We sell home fitness equipment and want a two-seat weight gym for families who train in a spare room or garage.
It replaces several single-exercise machines, and one person lifts at a time.

1. Exercises: chest press, butterfly, leg extension, leg press, lat pulldown, low row and ab crunch.
2. Either seat takes a 120 kg user. The gym stands free on a level floor, with no fixing to floor or wall.
3. Full resistance is at least 420 N at the lat bar, in steps of 65 N or less, and at least 700 N at the feet in the leg press.
4. Travel is at least 900 mm at the lat bar, 400 mm at the press handles and 350 mm at the leg press. Leg extension turns at least 75 degrees, and the butterfly 60.
5. The leg press adjusts to the user over at least 150 mm, in steps of 30 mm or less.
6. Changing exercise takes no tools and no re-rigging.
7. At rest it fits within 2.5 m by 1.5 m, and 2.15 m high. It weighs no more than 160 kg.
8. It ships in cartons no longer than 2.1 m and no wider than 0.6 m. Two adults assemble it with hand tools.
9. A selected weight must not come free during a lift. Any rope or belt must stay on its track when it goes slack.
10. Our straps and handles clip on with 50 mm snap hooks of 5 mm wire.
11. Use is an hour a day for five years in a dry room, with greasing as the only upkeep.
12. Volume is 20,000 a year.

We have upholstery, machining, laser cutting, presses, welding, tube work and painting. Suppliers offer castings, forgings, extrusions, moulded plastics and rubber, wire rope and standard hardware.

**Design reasoning**

**What the brief turns into**

I size each seat for 1,335 N (136 kg), above the 120 kg asked. With pulley friction, I rate the leg press at 1,150 N at the feet, the chest press at 740 N at the hands and the leg extension at 900 N at the pads.

**Two wings, one stack**

1. *Wings at a right angle.* The butterfly wing reaches about 1,295 mm from the corner and the leg press wing about 1,540 mm with its foot plate down. Back to back they make 2.83 m, over the 2.5 m limit. Side by side, the longer wing, its 95 mm tail and the tail's cap make 1.69 m, and the arms and lat bar about 1.9 m across, so neither way fits the 1.5 m limit. At 90 degrees the gym is 2,212 x 1,326 mm.

2. *One weight stack between the wings.* Only one person lifts at a time. A second 48 kg stack would take the 137 kg gym to 185 kg, over the limit.

3. *Bolted frame.* A wing welded in one piece would be about 1.9 m high and 1.4 m long, too wide for a 0.6 m carton. Bases, uprights, top frames and seat frames are therefore separate. The longest piece is a 1,820 mm guide.

**Seven exercises on five cables**

4. *Linked cables instead of re-rigging.* The high cable runs from the lat bar under a floating pulley and on to the stack, so the bar lifts it 1 to 1. The low cable passes over a second pulley on the same float. Pulling either of its ends, for rowing or crunches, lowers the float half as far and lifts the stack 1 to 1. The leg press and leg extension cables end in two more floats in the low cable. The butterfly cable acts on the leg extension cable through a fourth.

5. *Cable load.* Moving an end float lifts the stack twice as far, so its cable carries 2 x 472 = 944 N. The 5 mm cables have 8 kN ends.

6. *Pulleys.* There are 23 nylon pulleys of 90 mm and two wider ones for the butterfly, all moulded round 6202 ball bearings. The pitch diameter is 80 mm, 16 times the cable. A steel sleeve takes the bolt's clamping, so the bolt cannot pinch the wheel. Keeper rods in the tubes, and one at the front pulley above the stack, stand 52 - 4 - 45 = 3 mm off the rims, less than the cable's thickness.

**The stack**

7. *Filled plastic weights.* Eight 5.67 kg plates and a 2.72 kg top weight make 48.1 kg, or 472 N. Each is a blow-moulded HDPE shell filled with concrete, and its own bores slide on the guides. The plates need iron-ore concrete. Their 1.5 litres of ordinary concrete at 2.4 kg/l would leave the stack at about 34 kg, or 330 N, short of 420 N.

8. *A pin that locks itself.* The selector tube has 11 x 20 mm slots. The 10 mm pin carries a key that reaches 9.5 mm from its axis, so it enters with the handle up, or straight down if the pin is raised. When the handle falls, the key stands behind the tube wall, and in a lift the load holds the pin down in its slot.

**Frame and levers**

9. *Tube sizes.* Uprights and top frames are 50 x 70 x 2 mm S235, and bases and seat frames 50 x 50 x 2. On the 522 mm butterfly seat tube, a user at mid-span gives 1,335 x 522 / 4 = 174 Nm, or about 31 MPa. The lat pull, 372 mm out on its top frame, gives about 19 MPa at the bolt holes.

10. *Leaning uprights.* They bend back 7 degrees at seat height, so the backrests bolt to plates welded flat on them.

11. *Leg press.* A frame pivots at the floor, and its cable doubles round a pulley 327 mm up. Together with the low cable, 161 mm up, it gives 472 x (4 x 327 + 161) / 763 = about 910 N at the feet. Cable angles reduce this, by estimate to 800 N at worst. At the start of a push, the frame tube sees about 110 MPa at its upper pulley slot.

12. *Reach.* A tube slides through the top of this frame and is pinned at eight holes, 25 mm apart.

13. *Press and butterfly share their arms.* With two pins through yoke and arms, everything swings forward as one for the press. With the pins moved to a stub on the upright, the yoke is locked and the arms swing inward. Separate press arms would need another cable and float.

**How each family is made at 20,000 a year**

- Straight tubes: sawn and drilled in jigs.
- Uprights, top frames, arms, bent leg and leg press frame: draw-bent, with straight ends for the clamp, then drilled and slotted.
- Plates, forks and cheeks: blanked and pierced in dies, then formed. Each has one thickness and rounded corners.
- Handles, lat bar, hooks and pins: tube and wire bending, with few radii.
- Steel groups: MIG-welded in jigs, then powder-coated. Bush bores are masked. The arms' bushes are reamed after welding, and their liners pressed in after coating.
- Pulleys, caps and bushes: injection-moulded, with draft and even walls.
- Seats: routed plywood, moulded foam and stapled vinyl.
- Bought: cables, bearings, liners, tube plugs, snap hook and fasteners.

**Building it at home**

1. Put carriage bolts up through the bases, and bolt the bases and centre base together.
2. Add uprights, leg, post and seat frames.
3. Stand the guides, and drop on the buffers, eight weights, selector tube and top weight.
4. Add the leg press wing's top frame with its rear pulley, then the other top frame, then the centre top over the guides. Tighten the bolts only until snug, because they clamp hollow tube.
5. Grease and hang the butterfly frame, the arms with their pads and handles, the leg lever, the foot plate and the leg press. Keep grease out of the arms' liners, which run dry on their PTFE.
6. Route the cables, bolting in each remaining pulley as its cable reaches it.
7. Fit seats, leg pads and pins, and take up slack at the cable studs.

**Check against the brief**

1. Seven exercises: met.
2. Users and stability: to be tested. By estimate, the tipping moment is about half of what the gym resists.
3. Resistance: 472 N at the bar in steps of 56 N, before friction, met. Leg press: 800 N by estimate, to be tested.
4. Travel: met.
   - Lat bar: 1,107 mm of stack rise.
   - Press: 771 mm x 0.70 rad = 538 mm.
   - Leg press: about 410 mm horizontally at the longest reach, more at shorter ones.
   - Leg extension 90 degrees, butterfly 93.
5. Reach: 175 mm in steps of 25, met.
6. Changeover: not met yet. Pins move by hand, but the bar must be unclipped for the other stations, because on its rack it holds the cable's stop ball about 85 mm off its seat; left clipped, it takes the stack's pull. The link from ball to bar must grow by at least that 85 mm, so that the ball seats with the bar racked. A longer stiff fitting won't do: it would lie about 3 mm under the top frame, and the bar has to rise about 20 mm to leave its rack. The link must be cable, and its length has to be worked out, together with the lower start that it gives the bar.
7. Size and mass: 2,212 x 1,326 x 1,940 mm and 137 kg, met.
8. Cartons: met for length and width. The longest piece is 1,820 mm against 2,100, and the widest, an arm with its pad, about 470 mm against 600. Assembly by two adults: to be tested.
9. Weight pin: its key locks it once the handle has fallen; that the handle always falls is to be tested. Cable retention: to be tested. At the front pulley above the stack, the 3 mm side gaps only stop the cable from dropping beside the rim, so it has a keeper rod too, 52 - 4 - 45 = 3 mm off its rim, where the 5 mm cable can't pass.
10. Accessories: met. The cable eyes have 10.5 mm bores, but the low and ab cables end in bare eyes, so each accessory needs its own hook.
11. Life: not met yet, and still to be tested. The low cable still needs the second pulley named under the weak spots. The arms' pivots see an estimated 50 to 70 MPa, which would wear greased plain steel out early, so their bushes have PTFE-lined steel liners, a kind rated for about 140 MPa in slow movement.
12. Volume: the processes suit it; not costed.

**Weak spots**

- The leg press frame closes to 5 mm from the seat's front edge, a pinch point that needs more than a warning. A shorter seat and seat tube and a rest stop out of reach must leave room for a hand; the gap has to be worked out, and the 60 mm that the stroke can spare at the feet opens only about 40 mm at the seat, lower on the frame. None of the changes in this list or in the check is in the model below yet; all hold up its release.
- A very hard push against the leg press stop can yield its weld slightly or dent the base. Repeats could break it off, so stop and base must be strengthened for the hardest push. The stop bears 53 mm from the pivot and the feet push at 763, so each newton beyond the stack's resistance puts about 14 on it. That push, and a stop and base that take it, have to be worked out.
- At the end of that stroke, the low cable bends sharply over a keeper rod. Its jacket needs inspection. A second pulley must carry it there instead, since only greasing is allowed; its place has to be worked out.
- The selector's soft tip hangs 24 mm above the centre base. If the full stack is dropped from more than about 100 mm, it may touch. Stiffer buffers or a shorter tube end must keep it clear; how far the buffers squeeze in the hardest drop has to be worked out.

design.py (build123d, millimetres) builds the pieces and their assembly, and ends with product, the parts list, where each made piece names the folder of its shop programs. Its other words: bodies: what moves as one, the first standing still; joins: how the copies of a body hold; joints: a tree, each at 0 in the pose drawn; stops: copies that meet at the end of a range; cables: drawn only; order: each copy with the way it comes from, and how far; show: about six seconds of the product at work; carries: the load of its use; yearly: how many are made in a year; spec: the ratings, loads, sizes and flows of such a product. Part 1 of 3:

FILE: design.py
"""Two-seat home gym: two wings at a right angle, one weight stack, seven stations on five linked cables."""
from contextlib import contextmanager
from math import acos, asin, atan2, ceil, cos, degrees, hypot, radians, sin, sqrt, tan

from build123d import *


# ---------------------------------------------------------------- stock and standard faces
WALL, CORNER = 2, 4  # wall and corner radius of all box tubes
WIDE, DEEP, SLIM = 50, 70, 40
SQUARE, BEAM, ARM, LEVER, SMALL = (WIDE, WIDE), (WIDE, DEEP), (WIDE, SLIM), (SLIM, WIDE), (SLIM, SLIM)
BAR, PAD_TUBE, GUIDE = (25, 2), (20, 1.5), (25, 1.5)  # round tubes: diameter, wall
SLEEVE, SPACER, BUSH, HEAVY_BUSH, HINGE = (14, 1.5), (16, 2.5), (16, 3), (20, 5), (20, 4.5)
T, THIN, THICK, HEAVY = 3, 2, 4, 6  # sheet
ROD, PIN = 8, 10
M10, M8, M6 = 11, 9, 6.6  # ISO 273 clearance holes
ROD_HOLE, PIN_HOLE, BUSH_HOLE, HEAVY_HOLE, SPACER_HOLE, CABLE_HOLE, PILOT = 8.2, 9, 16.25, 20.25, 16.5, 25, 3.4
BUSH_BORE, PIVOT_HOLE = 10.2, 10.5  # round an M10 shank: drilled in the bushes, which are greased, and punched in the forks
LINER = 12  # outside of the arms' liners, two to a bush; they run dry
HEX = {10: (16, 6.4, 8.4, 11.4), 8: (13, 5.3, 6.8, 9.2), 6: (10, 4)}  # ISO 4017, ISO 10511: flats, head, hexagon, nut
WASHER = {10: (10.5, 20, 2), 8: (8.4, 16, 1.6), 6: (6.4, 12, 1.6), 5: (5.3, 10, 1)}  # ISO 7089
CARRIAGE_L, CARRIAGE_HEAD, THREAD_L = 70, 5, 26  # DIN 603 M10; the bases stand on these bolts' heads
AXLES = {"Pivot bolt": 90, "Lever bolt": 80, "Swivel bolt": 60}  # ISO 4014 M10: the plain shank reaches through both legs of the fork
PLUG_HEAD, PLUG_DEEP = 4, 12
PLAY, END_PLAY, STRETCH = 0.5, 1, 2  # running play, that of a welded pivot along its bolt, and the stretch of foam over a tube
SIDES = (1, -1)

# ---------------------------------------------------------------- pulleys and cables
PULLEY_R, PITCH_R, CABLE = 45, 40, 5
HUB, VEE_HUB = 25, 31  # sleeve lengths
BEARING, RACE, INTERFERENCE = (15, 35, 11), 21.4, 0.01  # ball bearing 6202: bore, outside, width; its sleeve is ground to m5
KEEP = 52  # from an axle to the keeper rod or fork floor that holds its cable in
FORK_W, INSET = 44, 17  # INSET: an axle off the middle of its tube
SLOT, SLOT_W, SLOT_R = 100, 27, 10
LONG_FORK_HOLES, STUD_FORK_HOLES = (56, 73, 90, 107), (93, 110)
BALL_R, BALL_END, HIGH_END, EYE_T, LONG_EYE, SHORT_EYE = 16, 100, 66, 5, 90, 35
STUD_TIP, STUD_NECK, STUD_TOP = -22, 14, 30  # from the fork's floor
LUG_HOLE, SHOULDER = 22, EYE_T + PLAY


def point(frame, x=0, y=0, z=0):
    return (frame * Pos(x, y, z)).position


def heading(frame, way):
    return (point(frame, *way) - frame.position).normalized()


def polar(radius, angle):
    """A shift in a wing's plane: 0 degrees is up, 90 is outward."""
    return Pos(radius * sin(radians(angle)), 0, radius * cos(radians(angle)))


# ---------------------------------------------------------------- frame; in a wing x runs outward from the corner, y across
FLY, PRESS, MID = (Pos(0, 0, CARRIAGE_HEAD) * Rot(0, 0, turn) for turn in (-135, -45, -90))
INNER = {"fly": 1, "press": -1}  # the side of each wing that faces the other
JOINT, LONG_JOINT, PLATE_END = 55, 65, 18  # half the bolt pitch of the two joint plates
FOOT_Z = WIDE + HEAVY
FLY_END, PRESS_END, PRESS_TAIL = 1122, 1330, -95
CORNER_BOLT, TOP_CORNER_BOLT, TOP_CORNER_PITCH = 65, 105, 19
STACK_X, FLANGE_X = 236, 295
BASE_PULLEYS = (PITCH_R * (1 + sqrt(2)), 385)
UPRIGHT_X, KNEE_Z, LEAN, RISE, BEND_R = 548, 565, 7, 1272, 210
CROWN = Pos(UPRIGHT_X, 0, KNEE_Z) * Rot(0, -LEAN, 0) * Pos(0, 0, RISE)  # where upright and top frame cross
UPRIGHT_PATH = [(UPRIGHT_X, 0, FOOT_Z), (UPRIGHT_X, 0, KNEE_Z), point(CROWN, z=-DEEP / 2 - HEAVY)]
TOP_BEND = point(CROWN, -88)
TOP_Z = TOP_BEND.Z
BRIDGE_Z = TOP_Z + 5
FLY_TOP_END, LAT_TOP_END, LAT_TOP_TAIL = 266, 470, -35
FLY_TOP_PATH = [(WIDE / 2 + T, 0, TOP_Z), TOP_BEND, point(CROWN, FLY_TOP_END)]
LAT_TOP_PATH = [(LAT_TOP_TAIL, 0, TOP_Z), TOP_BEND, point(CROWN, LAT_TOP_END)]
FLY_PULLEY, UPPER_PULLEY, LOWER_PULLEY = (Pos(UPRIGHT_X - INSET, 0, z) for z in (262, 358, 220))
SIDE_PULLEY, AB_PULLEY = Pos(UPRIGHT_X - INSET, 0, 115), CROWN * Pos(-10, 0, -605)
SIDE_Y, COVER_R, COVER_LIP = WIDE / 2 + THIN + HUB / 2, 50, 9
AB_BALL_R = COVER_R + sqrt(BALL_R**2 - (HUB / 2 + THIN - COVER_LIP) ** 2)  # from the axle to the ball that lies on the covers' rims
AB_BALL, AB_STOP_R = degrees(acos(PITCH_R / AB_BALL_R)), 58
AB_STOP = AB_BALL - degrees(acos((AB_BALL_R**2 + AB_STOP_R**2 - (BALL_R + ROD / 2) ** 2) / (2 * AB_BALL_R * AB_STOP_R)))
AB_KEEPER, AB_CATCH, AB_LOOP = AB_PULLEY * polar(55, -10), AB_PULLEY * polar(AB_STOP_R, AB_STOP), -62
AB_ROD_PATH = [point(AB_KEEPER, y=WIDE / 2), point(AB_KEEPER, y=AB_LOOP), point(AB_CATCH, y=AB_LOOP), point(AB_CATCH, y=-WIDE / 2)]
REAR_PULLEY, FRONT_PULLEY = Pos(PITCH_R, 0, TOP_Z + INSET), CROWN * Pos(372, 0, INSET)
HANGING_FORK = Pos(270, 0, TOP_Z - DEEP / 2) * Rot(0, 180, 0)
HEAD_PULLEYS = ((3 * PITCH_R, KEEP), (STACK_X - PITCH_R, 105))  # x, and depth under the centre top
HEAD_KEEPER = Pos(PITCH_R, 0, HEAD_PULLEYS[1][1]) * polar(KEEP, 225)  # in the head channel, over the front pulley


def wall_at(pulley, turn, depth, along=0):
    """The place on a tube's wall, turn degrees from the top, that a pulley's slot is cut from."""
    return pulley * Rot(0, turn, 0) * Pos(along, 0, depth)


NEAR_WALL, FAR_WALL = DEEP / 2 - INSET, DEEP / 2 + INSET
FLY_UPRIGHT_SLOTS = [(wall_at(FLY_PULLEY, -90, NEAR_WALL), SLOT)]
PRESS_UPRIGHT_SLOTS = [(wall_at(p, -90, NEAR_WALL), SLOT) for p in (UPPER_PULLEY, LOWER_PULLEY)]
LAT_TOP_SLOTS = [(wall_at(p, 0, NEAR_WALL), SLOT) for p in (REAR_PULLEY, FRONT_PULLEY)]
BALL_SEAT, SEAT_SINK = wall_at(FRONT_PULLEY, 180, FAR_WALL, -34), 27  # a countersunk hole, plumb under the pulley's rim, in which the high cable's ball seats

# ---------------------------------------------------------------- seats
SEAT_Z, SEAT, BACKREST, PAD_T, BOARD, VINYL, WRAP = 476, (465, 300), (600, 200), 50, 12, 2, 22
SEAT_X = {"fly": 877, "press": 936}
SEAT_NUTS, BACK_NUTS, BEARER = (105, 80), (190, 55), 210  # half pitches of the tee nuts
BACK = CROWN * Pos(DEEP / 2, 0, -940) * Rot(0, 90, 0)
SEAT_START = UPRIGHT_X + DEEP / 2 + HEAVY

# ---------------------------------------------------------------- leg lever
LEG_X, LEG_KNEE, LEG_TOP, LEG_LOWER, LEG_SLANT, LEG_R, LEG_FOOT_X = 1152, 355, 622, 369, 30, 175, 985
FLY_SEAT_END = LEG_X - DEEP / 2 - HEAVY
LEG_FRAME = Pos(LEG_X, 0, LEG_KNEE) * Rot(0, LEG_SLANT, 0)
LEG_PATH = [(LEG_X, 0, LEG_TOP), (LEG_X, 0, LEG_KNEE), point(LEG_FRAME, z=-LEG_LOWER)]
LEG_PULLEY = LEG_FRAME * Pos(0, 0, -122)
LEG_KEEPER = LEG_PULLEY * polar(KEEP, 180 - LEG_SLANT)
LEG_SLOTS = [(wall_at(LEG_PULLEY, 90, DEEP / 2), SLOT), (wall_at(LEG_PULLEY, -90, DEEP / 2, -15), SLOT + 30)]
KNEE_PAD, ROLLER_D, ROLLER_L, PAD_TUBE_L = Pos(LEG_X, 0, 505), 90, 140, 318
BUMPER_L, BUMPER_FLOOR, LEVER_GAP = 37, 4, 48
LEVER_PIVOT = Pos(LEG_X + DEEP / 2 + BUMPER_L + WIDE / 2, 0, 598)
LEVER_TOP, LEVER_END, LEVER_PAD, LEVER_LUG, EYE_SLANT = 22, -373, -347, -270, 207  # from the pivot; lug and eye stay clear of the leg when the bumper is squeezed

# ---------------------------------------------------------------- leg press
POST_X, ANCHOR_Z, POST_TOP = 1040, 288, SEAT_Z - WIDE / 2 - HEAVY
POST_SLOTS = [(wall_at(Pos(POST_X, 0, z), turn, WIDE / 2), length) for turn in (90, -90) for z, length in ((329, 126), (166, 76))]
SWING = Pos(1257, 0, 27) * Rot(0, -LEAN, 0)  # the pivot, and the slant of the lower half
CHEEK_W, CHEEK_LAP, CHEEK_FREE, JOGGLE = 60, 55, 83, (1, 16)
CHEEK_GAP = WIDE + 2 * JOGGLE[0]
SWING_KNEE = point(SWING, z=396)
SWING_TOP = Vector(SWING_KNEE.X, 0, 686)
SWING_PATH = [point(SWING, z=CHEEK_FREE), SWING_KNEE, SWING_TOP]
PRESS_SEAT_END = SWING_KNEE.X - DEEP / 2 - PLUG_HEAD
DRIVE_PULLEY, LOW_PULLEY = SWING * Pos(-INSET, 0, 327), SWING * Pos(INSET, 0, 201)
SWING_KEEPERS = (DRIVE_PULLEY * polar(KEEP, 145), LOW_PULLEY * polar(KEEP, 175))
SWING_SLOTS = [(wall_at(DRIVE_PULLEY, -90, NEAR_WALL, -8), 124), (wall_at(LOW_PULLEY, -90, FAR_WALL, -55), 80), (wall_at(LOW_PULLEY, 90, NEAR_WALL), SLOT)]
CAGE_X, CAGE_Y = 74, 17
CAGE_HALF = [(DEEP / 2, CAGE_Y, 130), (CAGE_X, CAGE_Y, 130), (CAGE_X, CAGE_Y, 232), (DEEP / 2 + ROD / 2, CAGE_Y, 266)]
CAGE_PATH, CAGE_R = CAGE_HALF + [(x, -y, z) for x, y, z in reversed(CAGE_HALF)], [12, 60, 12, 12, 60, 12]
STOP_D, STOP_L = 12, CHEEK_GAP + 2 * HEAVY
STOP_BAR = Pos(1314, 0, WIDE + STOP_D / 2)
REACH = Pos(SWING_KNEE.X, 0, 790)  # the pin
REACH_TAIL, REACH_END, REACH_STEP, REACH_HOLES, REACH_BOLT = -58, 213, 25, range(-1, 7), 188
REACH_ROD = (20, -DEEP / 2 - PIN / 2)
REACH_PIN_PATH = [(0, 42, 0), (0, -48, 0), (88, -48, 0), (88, 36, 0), (60, 36, 0)]
REACH_PIN_TILT = degrees(asin((DEEP + ROD) / 2 / REACH_PIN_PATH[2][0]))
FOOT_PIVOT, KNUCKLE, FOOT_LIP = Pos(1306, 0, 21), 33, 15
FOOT_BEND = ((FOOT_PIVOT.position.Z + CARRIAGE_HEAD) * cos(radians(FOOT_LIP)) - HINGE[0] / 2 - T) / sin(radians(FOOT_LIP))

# ---------------------------------------------------------------- butterfly and press, placed from CROWN
HANGER_PIVOT = CROWN * Pos(238, 0, 10)
YOKE = HANGER_PIVOT * Pos(0, 0, -248)  # midway between the arms' pivots
YOKE_GAP, YOKE_END_R, YOKE_HALF, WEB_Y = SLIM + 2 * THIN + END_PLAY, 27, 47, 84
ARM_Y, LOCK_Y, STOP_Y, STUB_HOLES = 112, 54, 42, (-76, -144)
YOKE_R = (YOKE_HALF**2 + ARM_Y**2 - YOKE_END_R**2) / 2 / (YOKE_HALF - YOKE_END_R)
STUB = YOKE * Pos(0, 0, 48)
STUB_PATH = [point(CROWN, DEEP / 2, 0, (CROWN.inverse() * STUB).position.Z), point(STUB, -DEEP / 2 - PLUG_HEAD)]
TETHER = YOKE * Pos(-DEEP / 2, 0, 90) * Rot(0, -90, 0)
ARM_TAIL, ARM_OUT, SPLAY, ARM_DROP, ARM_R = -76, 270, 7, 578, 220  # from the arm's pivot
WRIST = Pos(ARM_OUT, 0, 0) * Rot(0, -SPLAY, 0) * Pos(0, 0, -ARM_DROP)
ARM_PATH = [(ARM_TAIL, 0, 0), (ARM_OUT, 0, 0), WRIST.position]
ARM_PAD_D, ARM_PAD_L, ARM_PAD_UP, CLIP_SCREW = 108, 242, 23, 14
PALM = WRIST * Pos(0, 0, -62) * Rot(0, SPLAY, 0) * Pos(-173, 0, 0) * Rot(0, -10, 0)
HANDLE_L, HANDLE_R, GRIP_L = 184, 40, 140
HANDLE_PATH = [point(WRIST, z=-THICK), point(WRIST, z=-62), PALM.position, point(PALM, z=HANDLE_L)]
CRANK_X, CRANK_L, CRANK_GAP, CRANK_HOLE, CAP_T = 53, 114, 28, 18, 6
VEE, VEE_TURN, VEE_FOLDS = (-292, 60, -PITCH_R), 31, (-26, 40)  # V-pulley from the yoke; the bracket's folds from its axle

# ---------------------------------------------------------------- lat bar
LAT = Pos(904, 0, 1882)
LAT_DIP, LAT_TILT, LUG_TILT, LAT_LUG, LAT_GRIP = 34, 32, 10, 46, 165
LAT_HALF = [(0, 435, 0), (0, 224, 0), (LAT_DIP, 140, 0), (0, 69, 0)]
LAT_PATH = LAT_HALF + [(x, -y, z) for x, y, z in reversed(LAT_HALF)]
HOOK_Y, HOOK_Z, CRADLE_Z = 21, -DEEP / 2 - ROD / 2, -BAR[0] / 2 - ROD / 2
HOOK_HALF = [point(LAT, 37, 95, 3), point(LAT, 26, 76, CRADLE_Z), point(LAT, -7, 46, CRADLE_Z), point(CROWN, LAT_TOP_END + 24, HOOK_Y, HOOK_Z), point(CROWN, 375, HOOK_Y, HOOK_Z)]
HOOK_PATH = HOOK_HALF + [Vector(p.X, -p.Y, p.Z) for p in reversed(HOOK_HALF)]
WIRE_R = 12

# ---------------------------------------------------------------- weight stack; x runs to the right, z = 0 is the lowest plate's underside
PLATE, TOP_PLATE, PLATE_H, PLATES, PINNED = (290, 170), (210, 170), 40, 8, 4
GUIDE_X, BUFFER, GROOVE, DIMPLES = 62.5, 68, (24, 16), (216, 90)
PLATE_BORE, SHELL, PLATE_EDGE = 27, 2, 4
NECK = Pos(0, PLATE[1] / 2 + 3, PLATE_H / 2) * Rot(-90, 0, 0)  # the mouth of the filling neck, at the back
STACK = MID * Pos(STACK_X, 0, WIDE + BUFFER) * Rot(0, 0, 90)
STACK_H = (PLATES + 1) * PLATE_H
SELECTOR, KEYHOLE = (-20, STACK_H + 34), (11, GROOVE[1] + 4)  # each slot overlaps its groove both ways, for the tolerance of the piled plates
CROSS_PIN_Z, STACK_BOLT_Z, STACK_FORK_H = PLATES * PLATE_H + GROOVE[1] - ROD / 2, STACK_H + 20, 62
WEIGHT_PIN_PATH, PIN_POINT = [(0, 40, 0), (0, -94, 0), (48, -94, 0)], 3
KEY = (4, 14, 0.8)  # ISO 8752 spring pin: diameter, length, wall
LOCK_PIN_PATH = [(0, 0, -66), (0, 0, 10), (-36, 0, 10)]
CORNER_FLOAT, FLY_DOUBLE = Pos(PITCH_R, 0, 1294), Pos(344, 0, 963) * Rot(0, 0, 90)
FLY_FLOAT, PRESS_FLOAT = Pos(387, 0, 387) * Rot(0, -9, 0), Pos(366, 0, 574) * Rot(0, -LEAN, 0)

ALONG_X, ALONG_Y = Rot(0, 90, 0), Rot(-90, 0, 0)
ON_BASE = (Align.CENTER, Align.CENTER, Align.MIN)
UNDER = (Align.CENTER, Align.CENTER, Align.MAX)


# ================================================================ features that the pieces share
def box_tube(size, path, radius=0):
    with BuildPart() as tube:
        with BuildLine():
            FilletPolyline(*path, radius=radius) if radius else Line(*path)
        with BuildSketch(Plane(path[0], x_dir=(0, 1, 0), z_dir=Vector(path[1]) - Vector(path[0]))):
            RectangleRounded(*size, CORNER)
            offset(amount=-WALL, mode=Mode.SUBTRACT)
        sweep()
    return tube.part


def bent(d, wall, path, radius):
    """Round tube or, with no wall, rod."""
    with BuildPart() as bar:
        with BuildLine():
            FilletPolyline(*path, radius=radius)
        with BuildSketch(Plane(path[0], z_dir=Vector(path[1]) - Vector(path[0]))):
            Circle(d / 2)
            if wall:
                Circle(d / 2 - wall, mode=Mode.SUBTRACT)
        sweep()
    return bar.part


def length_of(d, wall, length):
    """Straight round tube or rod along z, about its middle."""
    with BuildPart() as bar:
        Cylinder(d / 2, length)
        if wall:
            Hole(d / 2 - wall)
    return bar.part


def drill(d, *places, span=2 * DEEP):
    with Locations(*places):
        Cylinder(d / 2, span, mode=Mode.SUBTRACT)


def cross_drill(d, *places):
    drill(d, *[place * ALONG_Y for place in places])


def cut_slots(slots):
    for place, length in slots:
        with BuildSketch(Plane(place)) as slot:
            RectangleRounded(length, SLOT_W, SLOT_R)
        extrude(slot.sketch, amount=WALL + 1, both=True, mode=Mode.SUBTRACT)


def carriage_holes(xs):
    """Squares through both walls, for the necks of carriage bolts."""
    with Locations(*[(x, 0, 0) for x in xs]):
        Box(M10, M10, 4 * WIDE, mode=Mode.SUBTRACT)


def inside(size, by):
    return [s - 2 * by for s in size]


def pair(x, half):
    return [x - half, x + half]


def flat_plate(x0, x1, width, holes, d=M10, t=T):
    with BuildPart() as plate:
        with BuildSketch():
            with Locations(((x0 + x1) / 2, 0)):
                RectangleRounded(x1 - x0, width, 5)
        extrude(amount=t)
        drill(d, *holes)
    return plate.part


def tongue(width, length):
    """An outline that stands on y = 0 and ends in a half round about y = length."""
    with BuildSketch() as outline:
        Rectangle(width, length, align=(Align.CENTER, Align.MIN))
        with Locations((0, length)):
            Circle(width / 2)
    return outline.sketch


def rounded(points, radius):
    """An outline whose corners off y = 0 are rounded."""
    with BuildSketch() as outline:
        Polygon(*points, align=None)
        fillet([v for v in outline.vertices() if v.Y], radius)
    return outline.sketch


def strip(profile, t, radius, width):
    """Bent sheet: profile is its outer face in y and z, radius the inner one, and the bends run along x."""
    with BuildPart() as sheet:
        with BuildSketch(Plane.YZ):
            with BuildLine():
                FilletPolyline(*profile, radius=[r + t for r in radius])
                offset(amount=t, side=Side.LEFT)
            make_face()
        extrude(amount=width / 2, both=True)
    return sheet.part


def fork(gap, cheek, holes, d=M10, t=T):
    """A U of sheet that stands on z = 0, with the outline cheek and cross holes at (x, z)."""
    y, size = gap / 2 + t, cheek.bounding_box()
    with BuildPart() as u:
        add(strip([(-y, size.max.Y + 1), (-y, 0), (y, 0), (y, size.max.Y + 1)], t, [t, t], 2 * size.diagonal))
        with BuildSketch(Plane.XZ):
            add(cheek)
        extrude(amount=y + 1, both=True, mode=Mode.INTERSECT)
        cross_drill(d, *[Pos(x, 0, z) for x, z in holes])
    return u.part


def blade(width, length, radius=4):
    return rounded([(-width / 2, 0), (width / 2, 0), (width / 2, length), (-width / 2, length)], radius)


def turned(*profile):
    with BuildPart() as body:
        with BuildSketch(Plane.XZ):
            Polygon(*profile, align=None)
        revolve()
    return body.part


# ================================================================ frame tubes
BASE_BOLTS, TOP_BOLTS = ([Pos(x, 0, z) for x in pair(FLANGE_X, LONG_JOINT)] for z in (WIDE / 2, BRIDGE_Z))
TOP_CORNER_BOLTS = [Pos(TOP_CORNER_BOLT, 0, z) for z in pair(TOP_Z, TOP_CORNER_PITCH)]
UPRIGHT_BOLTS, LEG_BOLTS = ([Pos(x, 0, z) * ALONG_X for z in pair(SEAT_Z, JOINT)] for x in (UPRIGHT_X, LEG_X))
CROWN_BOLTS = [CROWN * Pos(x, 0, 0) for x in pair(0, JOINT)]
CAPS = {"fly": Pos(FLY_END, 0, 0), "press": Pos(PRESS_TAIL, 0, 0) * Rot(0, 0, 180)}
CAP_SCREW = Pos(-25, -WIDE / 2, WIDE / 2) * Rot(90, 0, 0)  # on the far side


def base(start, end, carriage_xs, cap):
    with BuildPart() as tube:
        add(box_tube(SQUARE, [(start, 0, WIDE / 2), (end, 0, WIDE / 2)]))
        carriage_holes(pair(UPRIGHT_X, JOINT) + carriage_xs)
        cross_drill(M10, *BASE_BOLTS)
        drill(PILOT, cap * CAP_SCREW, span=10)
    return tube.part

def make_fly_base():
    return base(WIDE / 2 + T, FLY_END, pair(LEG_FOOT_X, LONG_JOINT), CAPS["fly"])


def make_press_base():
    with BuildPart() as tube:
        add(base(PRESS_TAIL, PRESS_END, pair(POST_X, JOINT), CAPS["press"]))
        cross_drill(M10, Pos(CORNER_BOLT, 0, WIDE / 2))
        cross_drill(HEAVY_HOLE, SWING)
        cross_drill(BUSH_HOLE, FOOT_PIVOT)
    return tube.part


BRIDGE_HALF = STACK_X - (WIDE / 2 + HEAVY) * sqrt(2)


def bridge():
    """The mitred tube that spans the corner."""
    with BuildPart() as tube:
        add(box_tube(SQUARE, [(-STACK_X, 0, 0), (STACK_X, 0, 0)]))
        for side in SIDES:
            split(bisect_by=Plane((side * BRIDGE_HALF, 0, 0), z_dir=(-side, -1, 0)))
    return tube.part


def make_centre_base():
    with BuildPart() as tube:
        add(bridge())
        drill(GUIDE[0] + 2 * PLAY, *[Pos(x, 0, WIDE / 2) for x in pair(0, GUIDE_X)], span=10)
        cross_drill(SPACER_HOLE, *[Pos(x, 0, 0) for x in pair(0, GUIDE_X)])
    return tube.part


GUIDE_BUSH_D = 30


def make_centre_top():
    with BuildPart() as tube:
        add(bridge())
        drill(GUIDE_BUSH_D, *[Pos(x, 0, -WIDE / 2) for x in pair(0, GUIDE_X)], span=10)
    return tube.part

def upright(pulleys, slots):
    with BuildPart() as tube:
        add(box_tube(BEAM, UPRIGHT_PATH, BEND_R))
        drill(M10, *UPRIGHT_BOLTS)
        cross_drill(SPACER_HOLE, *pulleys)
        cross_drill(ROD_HOLE, *[p * polar(KEEP, 180) for p in pulleys])
        drill(CABLE_HOLE, *[wall_at(p, 90, FAR_WALL, PITCH_R) for p in pulleys], span=10)
        cut_slots(slots)
    return tube.part


def make_fly_upright():
    with BuildPart() as tube:
        add(upright([FLY_PULLEY], FLY_UPRIGHT_SLOTS))
        cross_drill(PIN + 0.2, SIDE_PULLEY)
        cross_drill(M10, AB_PULLEY)
        cross_drill(ROD_HOLE, AB_KEEPER)
    return tube.part


def make_press_upright():
    return upright([UPPER_PULLEY, LOWER_PULLEY], PRESS_UPRIGHT_SLOTS)


def top_frame(path):
    with BuildPart() as tube:
        add(box_tube(BEAM, path, BEND_R))
        drill(M10, *CROWN_BOLTS)
        cross_drill(M10, *TOP_BOLTS)
    return tube.part


def make_fly_top():
    with BuildPart() as tube:
        add(top_frame(FLY_TOP_PATH))
        cross_drill(HEAVY_HOLE, HANGER_PIVOT)
    return tube.part


def make_lat_top():
    with BuildPart() as tube:
        add(top_frame(LAT_TOP_PATH))
        cross_drill(M10, *TOP_CORNER_BOLTS)
        cross_drill(SPACER_HOLE, REAR_PULLEY, FRONT_PULLEY)
        cross_drill(ROD_HOLE, FRONT_PULLEY * polar(KEEP, 90))
        drill(CABLE_HOLE, Pos(0, 0, TOP_Z - DEEP / 2), span=10)
        with Locations(BALL_SEAT):
            CounterSinkHole(CABLE_HOLE / 2, SEAT_SINK / 2, 2 * WALL, 90)
        cut_slots(LAT_TOP_SLOTS)
    return tube.part


def make_fly_seat_tube():
    return box_tube(SQUARE, [(SEAT_START, 0, 0), (FLY_SEAT_END, 0, 0)])


def make_press_seat_tube():
    with BuildPart() as tube:
        add(box_tube(SQUARE, [(SEAT_START, 0, 0), (PRESS_SEAT_END, 0, 0)]))
        carriage_holes(pair(POST_X, JOINT))
    return tube.part


def make_seat_bearer():
    with BuildPart() as tube:
        add(box_tube(SMALL, [(-BEARER / 2, 0, 0), (BEARER / 2, 0, 0)]))
        for d, z in ((M6, SLIM / 2), (18, -SLIM / 2)):  # a socket reaches the bolt through the lower wall
            drill(d, *[Pos(x, 0, z) for x in pair(0, SEAT_NUTS[1])], span=10)
    return tube.part


def make_bent_leg():
    with BuildPart() as tube:
        add(box_tube(BEAM, LEG_PATH, LEG_R))
        split(bisect_by=Plane.XY.offset(FOOT_Z))
        drill(M10, *LEG_BOLTS)
        drill(PILOT, Pos(LEG_X + DEEP / 2, 0, SEAT_Z) * ALONG_X, span=10)
        cross_drill(PAD_TUBE[0] + PLAY, KNEE_PAD)
        cross_drill(SPACER_HOLE, LEG_PULLEY)
        cross_drill(ROD_HOLE, LEG_KEEPER)
        cut_slots(LEG_SLOTS)
    return tube.part


def make_post():
    with BuildPart() as tube:
        add(box_tube(SQUARE, [(POST_X, 0, FOOT_Z), (POST_X, 0, POST_TOP)]))
        cross_drill(SPACER_HOLE, Pos(POST_X, 0, ANCHOR_Z))
        cut_slots(POST_SLOTS)
    return tube.part


def make_stub():
    with BuildPart() as tube:
        add(box_tube(SMALL, [point(STUB.inverse(), *p) for p in STUB_PATH]))
        drill(PIN_HOLE, *[Pos(x, 0, 0) for x in STUB_HOLES])
    return tube.part


# ================================================================ levers, arms and bars
def make_leg_lever():
    with BuildPart() as tube:
        add(box_tube(LEVER, [(0, 0, LEVER_END), (0, 0, LEVER_TOP)]))
        cross_drill(BUSH_HOLE, Pos())
        cross_drill(PAD_TUBE[0] + PLAY, Pos(0, 0, LEVER_PAD))
    return tube.part


def make_leg_press_lever():
    with BuildPart() as tube:
        add(box_tube(BEAM, SWING_PATH, BEND_R))
        cross_drill(SPACER_HOLE, DRIVE_PULLEY, LOW_PULLEY)
        cross_drill(ROD_HOLE, *SWING_KEEPERS)
        cut_slots(SWING_SLOTS)
    return tube.part


def make_reach_tube():
    with BuildPart() as tube:
        add(box_tube(BEAM, [(REACH_TAIL, 0, 0), (REACH_END, 0, 0)]))
        cross_drill(PIN_HOLE, *[Pos(k * REACH_STEP, 0, 0) for k in REACH_HOLES])
        cross_drill(M8, Pos(REACH_BOLT, 0, 0))
    return tube.part


HANGER_TOP = (YOKE.inverse() * HANGER_PIVOT).position.Z - CHEEK_FREE


def make_hanger():
    with BuildPart() as tube:
        add(box_tube(BEAM, [(0, 0, YOKE_GAP / 2 + T), (0, 0, HANGER_TOP)]))
        drill(PILOT, YOKE.inverse() * TETHER, span=10)
    return tube.part


def make_yoke_core():  # carries the hanger on down to the lower yoke
    return box_tube(BEAM, [(0, 0, -YOKE_GAP / 2), (0, 0, YOKE_GAP / 2)])


def make_arm():
    with BuildPart() as tube:
        add(box_tube(ARM, ARM_PATH, ARM_R))
        drill(BUSH_HOLE, Pos())
        drill(PIN_HOLE, Pos(LOCK_Y - ARM_Y, 0, 0))
        cross_drill(M8, WRIST * Pos(0, 0, CLIP_SCREW))
    return tube.part


def make_handle():
    return bent(*BAR, HANDLE_PATH, HANDLE_R)


def make_lat_bar():
    return bent(*BAR, LAT_PATH, HANDLE_R)


GUIDE_L = BRIDGE_Z - WALL


def make_guide():
    with BuildPart() as tube:
        with Locations((0, 0, GUIDE_L / 2)):
            add(length_of(*GUIDE, GUIDE_L))
        cross_drill(SPACER_HOLE, Pos(0, 0, WIDE / 2 - WALL))
    return tube.part


def make_selector_tube():
    with BuildPart() as tube:
        with Locations((0, 0, sum(SELECTOR) / 2)):
            add(length_of(*BAR, SELECTOR[1] - SELECTOR[0]))
        with BuildSketch(Plane.XZ):
            with Locations(*[(0, k * PLATE_H + GROOVE[1] / 2) for k in range(PLATES)]):
                SlotOverall(*KEYHOLE[::-1], rotation=90)
        extrude(amount=BAR[0], both=True, mode=Mode.SUBTRACT)
        cross_drill(ROD_HOLE, Pos(0, 0, CROSS_PIN_Z))
        cross_drill(BEARING[0] + PLAY, Pos(0, 0, STACK_BOLT_Z))
    return tube.part


def make_pad_tube():
    return length_of(*PAD_TUBE, PAD_TUBE_L)


# ================================================================ sleeves, bushes, rods and pins
def bush(length, d=BUSH[0]):
    return length_of(d, (d - BUSH_BORE) / 2, length)


def bearing_sleeve(length):
    d = BEARING[0] + INTERFERENCE
    return length_of(d, (d - M10) / 2, length)


def make_pulley_sleeve():
    return bearing_sleeve(HUB)


def make_vee_sleeve():
    return bearing_sleeve(VEE_HUB)


def make_spacer():
    return length_of(*SPACER, (WIDE - HUB) / 2)


def make_long_spacer():
    return length_of(*SPACER, (WIDE - EYE_T) / 2)


def make_short_sleeve():
    return length_of(*SPACER, WIDE)


def make_clip_sleeve():
    return length_of(*SLEEVE, CLIP_GAP)


def make_pivot_bush():
    return bush(CHEEK_GAP - END_PLAY, HEAVY_BUSH[0])


def make_lever_bush():
    return bush(LEVER_GAP - END_PLAY)


def make_arm_bush():
    return length_of(BUSH[0], (BUSH[0] - LINER) / 2, SLIM)  # reamed for its liners


def make_swivel_bush():
    return bush(CRANK_GAP - END_PLAY)


def make_knuckle():
    return length_of(*HINGE, KNUCKLE)


def make_keeper_rod():
    return length_of(ROD, 0, WIDE)


def make_support_rod():
    return length_of(PIN, 0, CHEEK_GAP + 2 * T)


AXLE_L, AXLE_THREAD = 94, 18


def make_ab_rod():
    """A hairpin behind the upright: its long leg keeps the cable on the pulley, and its short one stops the ball"""
    return bent(ROD, 0, AB_ROD_PATH, WIRE_R)


def make_side_axle():
    return length_of(PIN, 0, AXLE_L)


def make_stop_bar():
    return length_of(STOP_D, 0, STOP_L)


def make_lat_hook():
    return bent(ROD, 0, HOOK_PATH, WIRE_R)


def make_cage():
    return bent(ROD, 0, CAGE_PATH, CAGE_R)


def make_weight_pin():
    with BuildPart() as pin:
        add(bent(PIN, 0, WEIGHT_PIN_PATH, WIRE_R + 3))
        chamfer([face.edge() for face in pin.faces().filter_by(GeomType.PLANE)], PIN_POINT)  # the wire machine points both ends
        drill(KEY[0], ALONG_X, span=2 * PIN)  # for the key
    return pin.part


def make_lock_pin():
    return bent(ROD, 0, LOCK_PIN_PATH, WIRE_R)


def make_reach_pin():
    return bent(ROD, 0, REACH_PIN_PATH, WIRE_R)


# ================================================================ flat stampings
def make_joint_plate():
    return flat_plate(*pair(0, JOINT + PLATE_END), WIDE, [(x, 0) for x in pair(0, JOINT)], t=HEAVY)


def make_long_plate():
    return flat_plate(*pair(0, LONG_JOINT + PLATE_END), WIDE, [(x, 0) for x in pair(0, LONG_JOINT)], t=HEAVY)


def make_back_plate():
    return flat_plate(*pair(0, BACK_NUTS[1] + 15), WIDE, [(x, 0) for x in pair(0, BACK_NUTS[1])], M6)


def make_base_corner_plate():
    return flat_plate(-WIDE / 2 - T, CORNER_BOLT + PLATE_END, WIDE, [(CORNER_BOLT, 0)])


def make_top_corner_plate():
    holes = [(PITCH_R, INSET)] + [(TOP_CORNER_BOLT, y) for y in pair(0, TOP_CORNER_PITCH)]
    return flat_plate(-WIDE / 2 - T, TOP_CORNER_BOLT + PLATE_END, DEEP, holes)


def cheek(free, holes, t=T):
    """Lapped on a tube at z = 0 and joggled outward; free: from the tube's end to the middle of the round, at the origin."""
    step, run = JOGGLE
    with BuildPart() as plate:
        add(strip([(-free - CHEEK_LAP, 0), (-free, 0), (run - free, step), (CHEEK_W, step)], t, [2 * t, t], 2 * CHEEK_W))
        with BuildSketch():
            with Locations((0, -free - CHEEK_LAP)):
                add(tongue(CHEEK_W, free + CHEEK_LAP))
            fillet(vertices().group_by(Axis.Y)[0], t)
        extrude(amount=2 * t, mode=Mode.INTERSECT)
        for d, place in holes:
            drill(d, place)
    return plate.part


def make_pivot_cheek():
    return cheek(CHEEK_FREE, [(PIVOT_HOLE, (0, 0))], HEAVY)


def reach_cheek(side):
    return cheek(REACH.position.Z - SWING_TOP.Z, [(PIN_HOLE, (0, 0)), (PIN + 0.2, (-side * REACH_ROD[0], REACH_ROD[1]))])


def make_far_reach_cheek():
    return reach_cheek(1)


def make_near_reach_cheek():
    return reach_cheek(-1)


def make_cable_lug():
    with BuildPart() as plate:
        with BuildSketch():
            with Locations((0, -LUG_HOLE)):
                add(tongue(24, LUG_HOLE))
            fillet(vertices().group_by(Axis.Y)[0], THIN)
        extrude(amount=THICK / 2, both=True)
        drill(8.4, (0, 0))  # ISO 273 fine, M8
    return plate.part


def make_lat_lug():
    with BuildPart() as lug:
        with BuildSketch():
            Polygon((BAR[0] / 2, -40), (LAT_LUG + 18, 0), (BAR[0] / 2, 40), align=None)
            fillet(vertices().sort_by(Axis.X)[-1], 11)
            fillet(vertices().group_by(Axis.X)[0], THIN)
        extrude(amount=T / 2, both=True)
        drill(M10, (LAT_LUG, 0))
    return lug.part


def make_lower_yoke():
    with BuildPart() as plate:
        with BuildSketch():
            flank = atan2(ARM_Y, YOKE_R - YOKE_HALF)
            x, y = YOKE_END_R * cos(flank), ARM_Y + YOKE_END_R * sin(flank)
            with BuildLine():
                for side in SIDES:
                    ThreePointArc((side * x, -y), (side * YOKE_HALF, 0), (side * x, y))
                    ThreePointArc((-x, side * y), (0, side * (ARM_Y + YOKE_END_R)), (x, side * y))
            make_face()
        extrude(amount=T)
        drill(PIVOT_HOLE, *[(0, y) for y in pair(0, ARM_Y)])
        drill(PIN_HOLE, *[(0, y) for y in pair(0, LOCK_Y)])
        drill(ROD_HOLE, *[((WIDE + ROD) / 2, y) for y in pair(0, STOP_Y)])
    return plate.part


def make_upper_yoke():
    with BuildPart() as plate:
        add(make_lower_yoke())
        with BuildSketch():  # a tongue under the stub, where a pin locks the frame
            add(tongue(34, -STUB_HOLES[0]), rotation=90)
        extrude(amount=T)
        fillet(plate.edges().filter_by(Axis.Z).filter_by_position(Axis.X, -YOKE_HALF, -WIDE / 2), 5)
        drill(PIN_HOLE, (STUB_HOLES[0], 0))
    return plate.part


# ================================================================ bent stampings
def make_pulley_fork():
    return fork(HUB, tongue(FORK_W, KEEP), [(0, KEEP)])


def make_long_fork():
    return fork(HUB + THIN, tongue(WIDE, LONG_FORK_HOLES[-1]), [(0, z) for z in LONG_FORK_HOLES])


def stud_fork(gap, width, length, holes):
    with BuildPart() as u:
        add(fork(gap, blade(width, length), [(0, z) for z in holes]))
        drill(M8, (0, 0), span=10)
    return u.part


def make_stud_fork():
    return stud_fork(HUB + THIN, 25, STUD_FORK_HOLES[-1] + 14, STUD_FORK_HOLES)


def make_stack_fork():
    return stud_fork(BAR[0], WIDE, STACK_FORK_H - 1, [STACK_H + STACK_FORK_H - STACK_BOLT_Z])


def make_lever_fork():
    reach = BUMPER_L + WIDE / 2
    return fork(LEVER_GAP, tongue(52, reach), [(0, reach)], PIVOT_HOLE)

def make_head_channel():
    (x0, z0), (x1, z1) = holes = [(STACK_X - x, z) for x, z in HEAD_PULLEYS]
    outline = [(-WIDE / 2, 0), (x0 + 36, 0), (x0 + 36, z0 + 10), (x1 + 14, z1 + 18), (x1 - 20, z1 + 18), (-WIDE / 2, 30)]
    with BuildPart() as channel:
        add(fork(HUB, rounded(outline, 10), holes))
        cross_drill(ROD_HOLE, HEAD_KEEPER)
    return channel.part


def make_cable_crank():
    length = CRANK_L - WIDE / 2
    return fork(CRANK_GAP, Pos(length / 2 - 7, 0) * blade(length + 14, CRANK_HOLE + 14), [(0, CRANK_HOLE)], PIVOT_HOLE)


CLIP_GAP, EAR = WIDE - 2 * WALL - 2 * THICK - 1.4, 28  # between the legs of a clip, which goes into a tube of the least bore


def clip(depth, length, bolt_z):
    """A U in a tube's end. Two ears on its back seat on that end, so that it cannot rock about its bolt."""
    with BuildPart() as u:
        add(fork(CLIP_GAP, blade(depth - 2 * CORNER, length), [(0, bolt_z)], M8, THICK))
        with BuildSketch():
            RectangleRounded(depth, EAR, 1.5)
        extrude(amount=THICK)
    return u.part


def make_handle_clip():
    return clip(SLIM, 45, THICK + CLIP_SCREW)


def make_plate_clip():
    return clip(DEEP, 50, REACH_END + THICK - REACH_BOLT)


def trap(reach):
    y = PULLEY_R + 3 + THIN
    with BuildPart() as piece:
        add(strip([(-14, 0), (y, 0), (y, reach)], THIN, [THIN], 25))
        fillet(piece.edges().filter_by(Axis.Z).group_by(Axis.Y)[0], 4)
        drill(M10, (0, 0), span=10)
    return piece.part


def make_cable_trap():
    return trap(HUB)


def make_long_trap():
    return trap(38)

VEE_AXLE = Pos(0, VEE[1], 0) * Rot(0, 0, VEE_TURN) * Pos(0, -(VEE_HUB + HEAVY) / 2, 0)  # where the near V-pulley's bolt crosses the strap
VEE_HALF = [point(VEE_AXLE, x) for x in VEE_FOLDS] + [Vector(point(VEE_AXLE, VEE_FOLDS[1]).X, WIDE / 2, 0)]
VEE_PATH, VEE_R = [Vector(p.X, -p.Y, 0) for p in reversed(VEE_HALF)] + VEE_HALF, 13
VEE_HOLES = [turn * VEE_AXLE * ALONG_Y for turn in (Rot(), Rot(180, 0, 0))]


def make_vee_bracket():
    """One strap of flat bar for both pulleys, so that their side pulls cancel."""
    with BuildPart() as strap:
        with BuildLine():
            FilletPolyline(*VEE_PATH, radius=VEE_R)
        with BuildSketch(Plane.XZ.offset(WIDE / 2)):
            with Locations((VEE_PATH[0].X, 0)):
                Rectangle(HEAVY, WIDE)
        sweep()
        drill(M10, *VEE_HOLES, span=2 * HEAVY)
    return strap.part


WEB_ANGLE = asin(WEB_Y / YOKE_R)


def make_yoke_web():
    flank = WEB_ANGLE - 6 / YOKE_R  # the rolls leave a short flat at each end
    y, z = (YOKE_R + T) * sin(flank) + 6 * cos(flank), (YOKE_R + T) * (1 - cos(flank)) + 6 * sin(flank)
    return strip([(-y, z), (0, z - y * tan(flank)), (y, z)], T, [YOKE_R], YOKE_GAP + 2 * T)


def make_press_plate():
    radius, flank, half, lip = 220, radians(24), 103, (10, 24)
    apex = -(radius + T) * (1 / cos(flank) - 1)
    side = [(half, apex + half * tan(flank)), (half + lip[0], apex + half * tan(flank) + lip[1])]
    with BuildPart() as plate:
        add(strip([(-y, z) for y, z in reversed(side)] + [(0, apex)] + side, T, [10, radius, 10], 370))
        fillet(plate.edges().filter_by(lambda edge: abs(edge.length - T) < 0.01), 8)
    return plate.part


def make_foot_plate():
    half, length, lip, notch, throat, mouth = 150, 186, 54, 76, 22, 48
    slope = radians(FOOT_LIP)
    with BuildPart() as plate:
        add(strip([(-lip * cos(slope), lip * sin(slope)), (0, 0), (length, 0)], T, [2 * T], 2 * half))
        fillet(plate.edges().filter_by(lambda edge: abs(edge.length - T) < 0.01 and edge.center().Y < -lip / 2), 15)
        with BuildSketch():
            Polygon((-throat, notch), (throat, notch), (mouth, length), (mouth, length + 1), (-mouth, length + 1), (-mouth, length), align=None)
        with BuildSketch(Plane.XY.rotated((-FOOT_LIP, 0, 0))):  # room for the base
            with Locations((0, -lip - 5)):
                RectangleRounded(STOP_L + 4, 2 * lip, 3)
        extrude(amount=2 * T, mode=Mode.SUBTRACT)
        fillet(plate.edges().filter_by(Axis.Z).filter_by_position(Axis.Y, notch - 1, length + 1), 12)
    return plate.part


def make_pulley_cover():
    """A pressed cup; the ab cable's ball stops against the rims of two."""
    with BuildPart() as cup:
        Cylinder(COVER_R, COVER_LIP, align=ON_BASE)
        fillet(cup.edges().sort_by(Axis.Z)[0], 3 * THIN)
        offset(amount=-THIN, openings=cup.faces().sort_by(Axis.Z)[-1])
        drill(M10, (0, 0))
    return cup.part


# ================================================================ mouldings
BOSS, BOSS_LIP, WEB = 3.2, 1.8, 3.6  # the wall round a bearing, its lips over the outer ring, and the pulley's web


def pulley(rim):
    """A boss that is moulded round the bearing, a web, and a rim grooved for 5 mm cable."""
    seat, half, web, root = BEARING[1] / 2, BEARING[2] / 2, WEB / 2, PITCH_R - CABLE / 2 - 0.2
    boss = [(seat, half), (seat - 2, half), (seat - 1.9, half + BOSS_LIP), (seat + 0.3, half + BOSS_LIP), (seat + 0.5, rim), (seat + BOSS - 0.3, rim), (seat + BOSS, web)]
    side = boss + [(34.4, web), (36.2, 4.5), (PULLEY_R - 0.2, rim), (PULLEY_R, rim - 2.6), (root + 1.7, 2.8)]
    with BuildPart() as wheel:
        with BuildSketch(Plane.XZ):
            with BuildLine():
                Polyline(*[(r, -z) for r, z in reversed(side)], *side)
                ThreePointArc(side[-1], (root, 0), (side[-1][0], -side[-1][1]))
            make_face()
            fillet([v for v in vertices() if abs(abs(v.Y) - web) < 0.01], 0.8)
        revolve()
    return wheel.part


def make_pulley():
    return pulley(9.5)


def make_vee_pulley():
    return pulley(14)


def make_pivot_cap():
    return turned((M10 / 2, 0), (8.5, 0), (8.7, 3.5), (20, 3.5), (22.5, 2), (22.7, 0), (25, 0), (24.8, 3.5), (21, CAP_T), (M10 / 2, CAP_T))


def make_thrust_washer():
    return length_of(SLIM, (SLIM - M10) / 2, THIN)


def make_guide_bush():
    r, bore = GUIDE_BUSH_D / 2, GUIDE[0] / 2 + 0.3
    return turned((bore + 0.3, -THIN), (r + 3, -THIN), (r + 3, 0), (r - 0.1, 0), (r - 0.1, WALL + 0.15), (r + 0.45, WALL + 0.15), (r + 0.45, WALL + 0.6), (r - 0.4, 10), (r - 0.6, 24), (bore, 24))


def make_selector_tip():
    r, bore, barb = BAR[0] / 2, BAR[0] / 2 - BAR[1] + 0.3, 0.4
    barbs = [(bore, 3), (bore + barb, 3), (bore, 7), (bore + barb, 7), (bore - 0.6, 12)]
    return turned((0, -24), (4, -24), (r, -3), (r, 0), (bore, 0), *barbs, (bore - 2.5, 12), (bore - 2.8, -4), (2.2, -21.5), (0, -21.5))


CAP_SOCKET, CAP_SOLE, CAP_NOSE, CAP_WALL, CAP_HOLE, DRAFT = 50, 2.8, 32, 3.8, 4.5, 0.6


def cap_room():
    """The socket for the base tube, which runs on into the nose."""
    with BuildPart() as room:
        with BuildSketch(Plane.YZ.offset(-CAP_SOCKET)):
            with Locations((0, WIDE / 2)):
                Rectangle(WIDE + 1, WIDE + 1)
        extrude(amount=CAP_SOCKET + CAP_NOSE, taper=DRAFT)
        split(bisect_by=Plane((CAP_NOSE - 3, 0, 0), z_dir=(-WIDE, 0, 3 - CAP_NOSE)))
    return room.part


def cap_moulding():
    sole_top, width, height, band = -0.7, WIDE + 6, WIDE + 3.4, 14
    with BuildPart() as cap:
        with BuildSketch(Plane.XY.offset(sole_top)):
            Rectangle(2 * CAP_SOCKET - 3, width)
        extrude(amount=height, taper=DRAFT)
        split(bisect_by=Plane((CAP_NOSE, 0, 0), z_dir=(-WIDE, 0, 3 - CAP_NOSE)))
        with BuildSketch(Plane.XY.offset(sole_top)):  # three bands
            with Locations((band / 2 - CAP_SOCKET, 0)):
                with GridLocations(band + 4, 0, 3, 1, align=Align.MIN):
                    Rectangle(band, width + 2)
        extrude(amount=height + 1, taper=DRAFT)
        with BuildSketch(Plane.XY.offset(sole_top - CAP_SOLE)):
            with Locations((-3, 0)):
                RectangleRounded(112, 104, 12)
        extrude(amount=CAP_SOLE, taper=3)
        with BuildSketch(Plane.XY.offset(sole_top - CAP_SOLE)):  # tread
            with Locations((-3, 0)):
                with GridLocations(12, 0, 9, 1):
                    Rectangle(3.5, 100)
        extrude(amount=CAP_SOLE - sole_top - CARRIAGE_HEAD, taper=10)
        add(cap_room(), mode=Mode.SUBTRACT)
    return cap.part


def make_base_cap():
    with BuildPart() as cap:
        add(cap_moulding())
        drill(CAP_HOLE, CAP_SCREW, span=10)
    return cap.part


def make_lever_bumper():
    """Hard rubber, 80 Shore A: it anchors the lever's cable while another station works."""
    return turned((2.2, 0), (15, 0), (14.5, BUMPER_L - 2), (12.5, BUMPER_L), (7.5, BUMPER_L), (7, BUMPER_FLOOR), (2.2, BUMPER_FLOOR))


BUFFER_TUBE, GRIP, LAT_SLEEVE = (45, 10), (30, 3.2), (28, 2)  # extruded: diameter, wall


def make_stack_buffer():
    return length_of(*BUFFER_TUBE, BUFFER)


def make_handle_grip():
    return length_of(*GRIP, GRIP_L)


def make_lat_grip():
    return length_of(*LAT_SLEEVE, LAT_GRIP)


def make_leg_pad():
    with BuildPart() as pad:
        Cylinder(ROLLER_D / 2, ROLLER_L, align=ON_BASE)
        fillet(pad.edges().filter_by(GeomType.CIRCLE), 12)
        Hole((PAD_TUBE[0] - STRETCH) / 2)
    return pad.part


def make_arm_pad():
    with BuildPart() as pad:
        with BuildSketch():
            Circle(ARM_PAD_D / 2)
            RectangleRounded(SLIM - STRETCH, WIDE - STRETCH, CORNER, mode=Mode.SUBTRACT)
        extrude(amount=ARM_PAD_L)
        fillet(pad.edges().filter_by(GeomType.CIRCLE).filter_by(lambda edge: edge.radius > WIDE / 2), 3)
    return pad.part


# ================================================================ weights: blow-moulded shells, filled with concrete
BORES, PLATE_DRAFT = [(x, 0) for x in (-GUIDE_X, 0, GUIDE_X)], 6
GROOVES = {PLATE: (-PLATE[1], 60), TOP_PLATE: pair(0, WIDE / 2 + 10)}  # from, to: for the weight pin, and for the selector's cross pin


def plate_form(size, inset=0):
    """A weight's outside, or what lies inset under it."""
    mid, half, (width, height), (front, back) = Plane.XY.offset(PLATE_H / 2), PLATE_H / 2 - inset, GROOVE, GROOVES[size]
    with BuildPart() as plate:
        with BuildSketch(mid):
            RectangleRounded(*inside(size, inset), 14 - inset)
            with Locations(*BORES):
                Circle(PLATE_BORE / 2 + inset, mode=Mode.SUBTRACT)
        extrude(amount=half, both=True, taper=PLATE_DRAFT)
        fillet([edge for face in plate.faces().filter_by(Plane.XY) for edge in face.edges()], PLATE_EDGE - inset)
        with BuildPart(mode=Mode.SUBTRACT) as groove:
            with BuildSketch():
                with Locations((0, (front + back) / 2)):
                    RectangleRounded(width + 2 * inset, back - front + 2 * inset, 10 + inset)
            extrude(amount=height + inset, taper=15)
            fillet(groove.edges().group_by(Axis.Z)[-1], PLATE_EDGE + inset)
        fillet(plate.edges(Select.NEW), 3 - inset)
        if size == PLATE:
            with Locations((0, 0, PLATE_H)):
                with GridLocations(*DIMPLES, 2, 2):
                    Cone(5 + inset / 2, 8 + 1.5 * inset, 3 + inset, align=UNDER, mode=Mode.SUBTRACT)
    return plate.part


def weight_form(size):
    with BuildPart() as form:
        add(plate_form(size))
        with Locations(NECK):
            Cylinder(BAR[0] / 2, 8, align=UNDER)
    return form.part


def weight(size):
    with BuildPart() as shell:
        add(weight_form(size))
        add(plate_form(size, SHELL), mode=Mode.SUBTRACT)
        drill(BAR[0] - 2 * SHELL, NECK, span=2 * PLUG_DEEP)
        with Locations(NECK * Pos(0, 0, -4.7)):  # the wall runs round into the neck
            Cone(BAR[0] / 2, BAR[0] / 2 - SHELL, SHELL, align=UNDER, mode=Mode.SUBTRACT)
    return shell.part


def filling(size):
    """Poured through the neck, whose plug goes in while it is wet. It is drawn just clear of the shell's uneven wall"""
    with BuildPart() as block:
        add(plate_form(size, SHELL + PLAY))
        drill(BAR[0] - SHELL, NECK, span=2 * PLUG_DEEP + 1)
    return block.part


def make_weight():
    return weight(PLATE)


def make_top_weight():
    return weight(TOP_PLATE)


# ================================================================ upholstery: board, foam and a cover that wraps under
def board(size, nuts):
    with BuildPart() as panel:
        with BuildSketch():
            RectangleRounded(*inside(size, VINYL), 5)
            with GridLocations(2 * nuts[0], 2 * nuts[1], 2, 2):
                Circle(4, mode=Mode.SUBTRACT)  # for M6 tee nuts
        extrude(amount=BOARD)
    return panel.part


def foam(size):
    with BuildPart() as block:
        with BuildSketch(Plane.XY.offset(BOARD)):
            RectangleRounded(*inside(size, VINYL), 5)
        extrude(amount=PAD_T - BOARD - 2 * VINYL)
        fillet(block.edges().group_by(Axis.Z)[-1], 3)
    return block.part


SKIVE = 35  # of the cover's edge


def cover(size):
    with BuildPart() as skin:
        with BuildSketch(Plane.XY.offset(-VINYL)):
            RectangleRounded(*size, 5 + VINYL)
        extrude(amount=PAD_T)
        fillet(skin.edges().group_by(Axis.Z)[-1], 3 + VINYL)
        fillet(skin.edges().group_by(Axis.Z)[0], VINYL)
        add(foam(size), mode=Mode.SUBTRACT)
        with BuildSketch():
            RectangleRounded(*inside(size, VINYL), 5)
        extrude(amount=BOARD, mode=Mode.SUBTRACT)
        with BuildSketch():
            RectangleRounded(*inside(size, WRAP), 20)
        extrude(amount=-VINYL, taper=SKIVE, mode=Mode.SUBTRACT)
    return skin.part


def make_seat_board():
    return board(SEAT, SEAT_NUTS)


def make_seat_foam():
    return foam(SEAT)


def make_seat_cover():
    return cover(SEAT)


def make_backrest_board():
    return board(BACKREST, BACK_NUTS)


def make_backrest_foam():
    return foam(BACKREST)


def make_backrest_cover():
    return cover(BACKREST)


# ================================================================ bought parts
def hexagon(flats, height):
    with BuildPart() as head:
        with BuildSketch():
            RegularPolygon(flats / 2, 6, major_radius=False)
        extrude(amount=height)
    return head.part


def make_bolt(d, length):
    with BuildPart() as bolt:
        add(hexagon(*HEX[d][:2]))
        Cylinder(d / 2, length, align=UNDER)
    return bolt.part


def make_nut(d):
    flats, _, hex_h, height = HEX[d]
    with BuildPart() as nut:
        add(hexagon(flats, hex_h))
        Cylinder(0.45 * flats, height, align=ON_BASE)
        Hole(d / 2)
    return nut.part


def make_washer(d):
    bore, outside, t = WASHER[d]
    return turned((bore / 2, 0), (outside / 2, 0), (outside / 2, t), (bore / 2, t))


def make_carriage_bolt():
    with BuildPart() as bolt:
        add(turned((0, -CARRIAGE_L), (5, -CARRIAGE_L), (5, 0), (12, 0), (9, 2.7), (4, CARRIAGE_HEAD), (0, CARRIAGE_HEAD)))
        Box(10, 10, 6, align=UNDER)
    return bolt.part
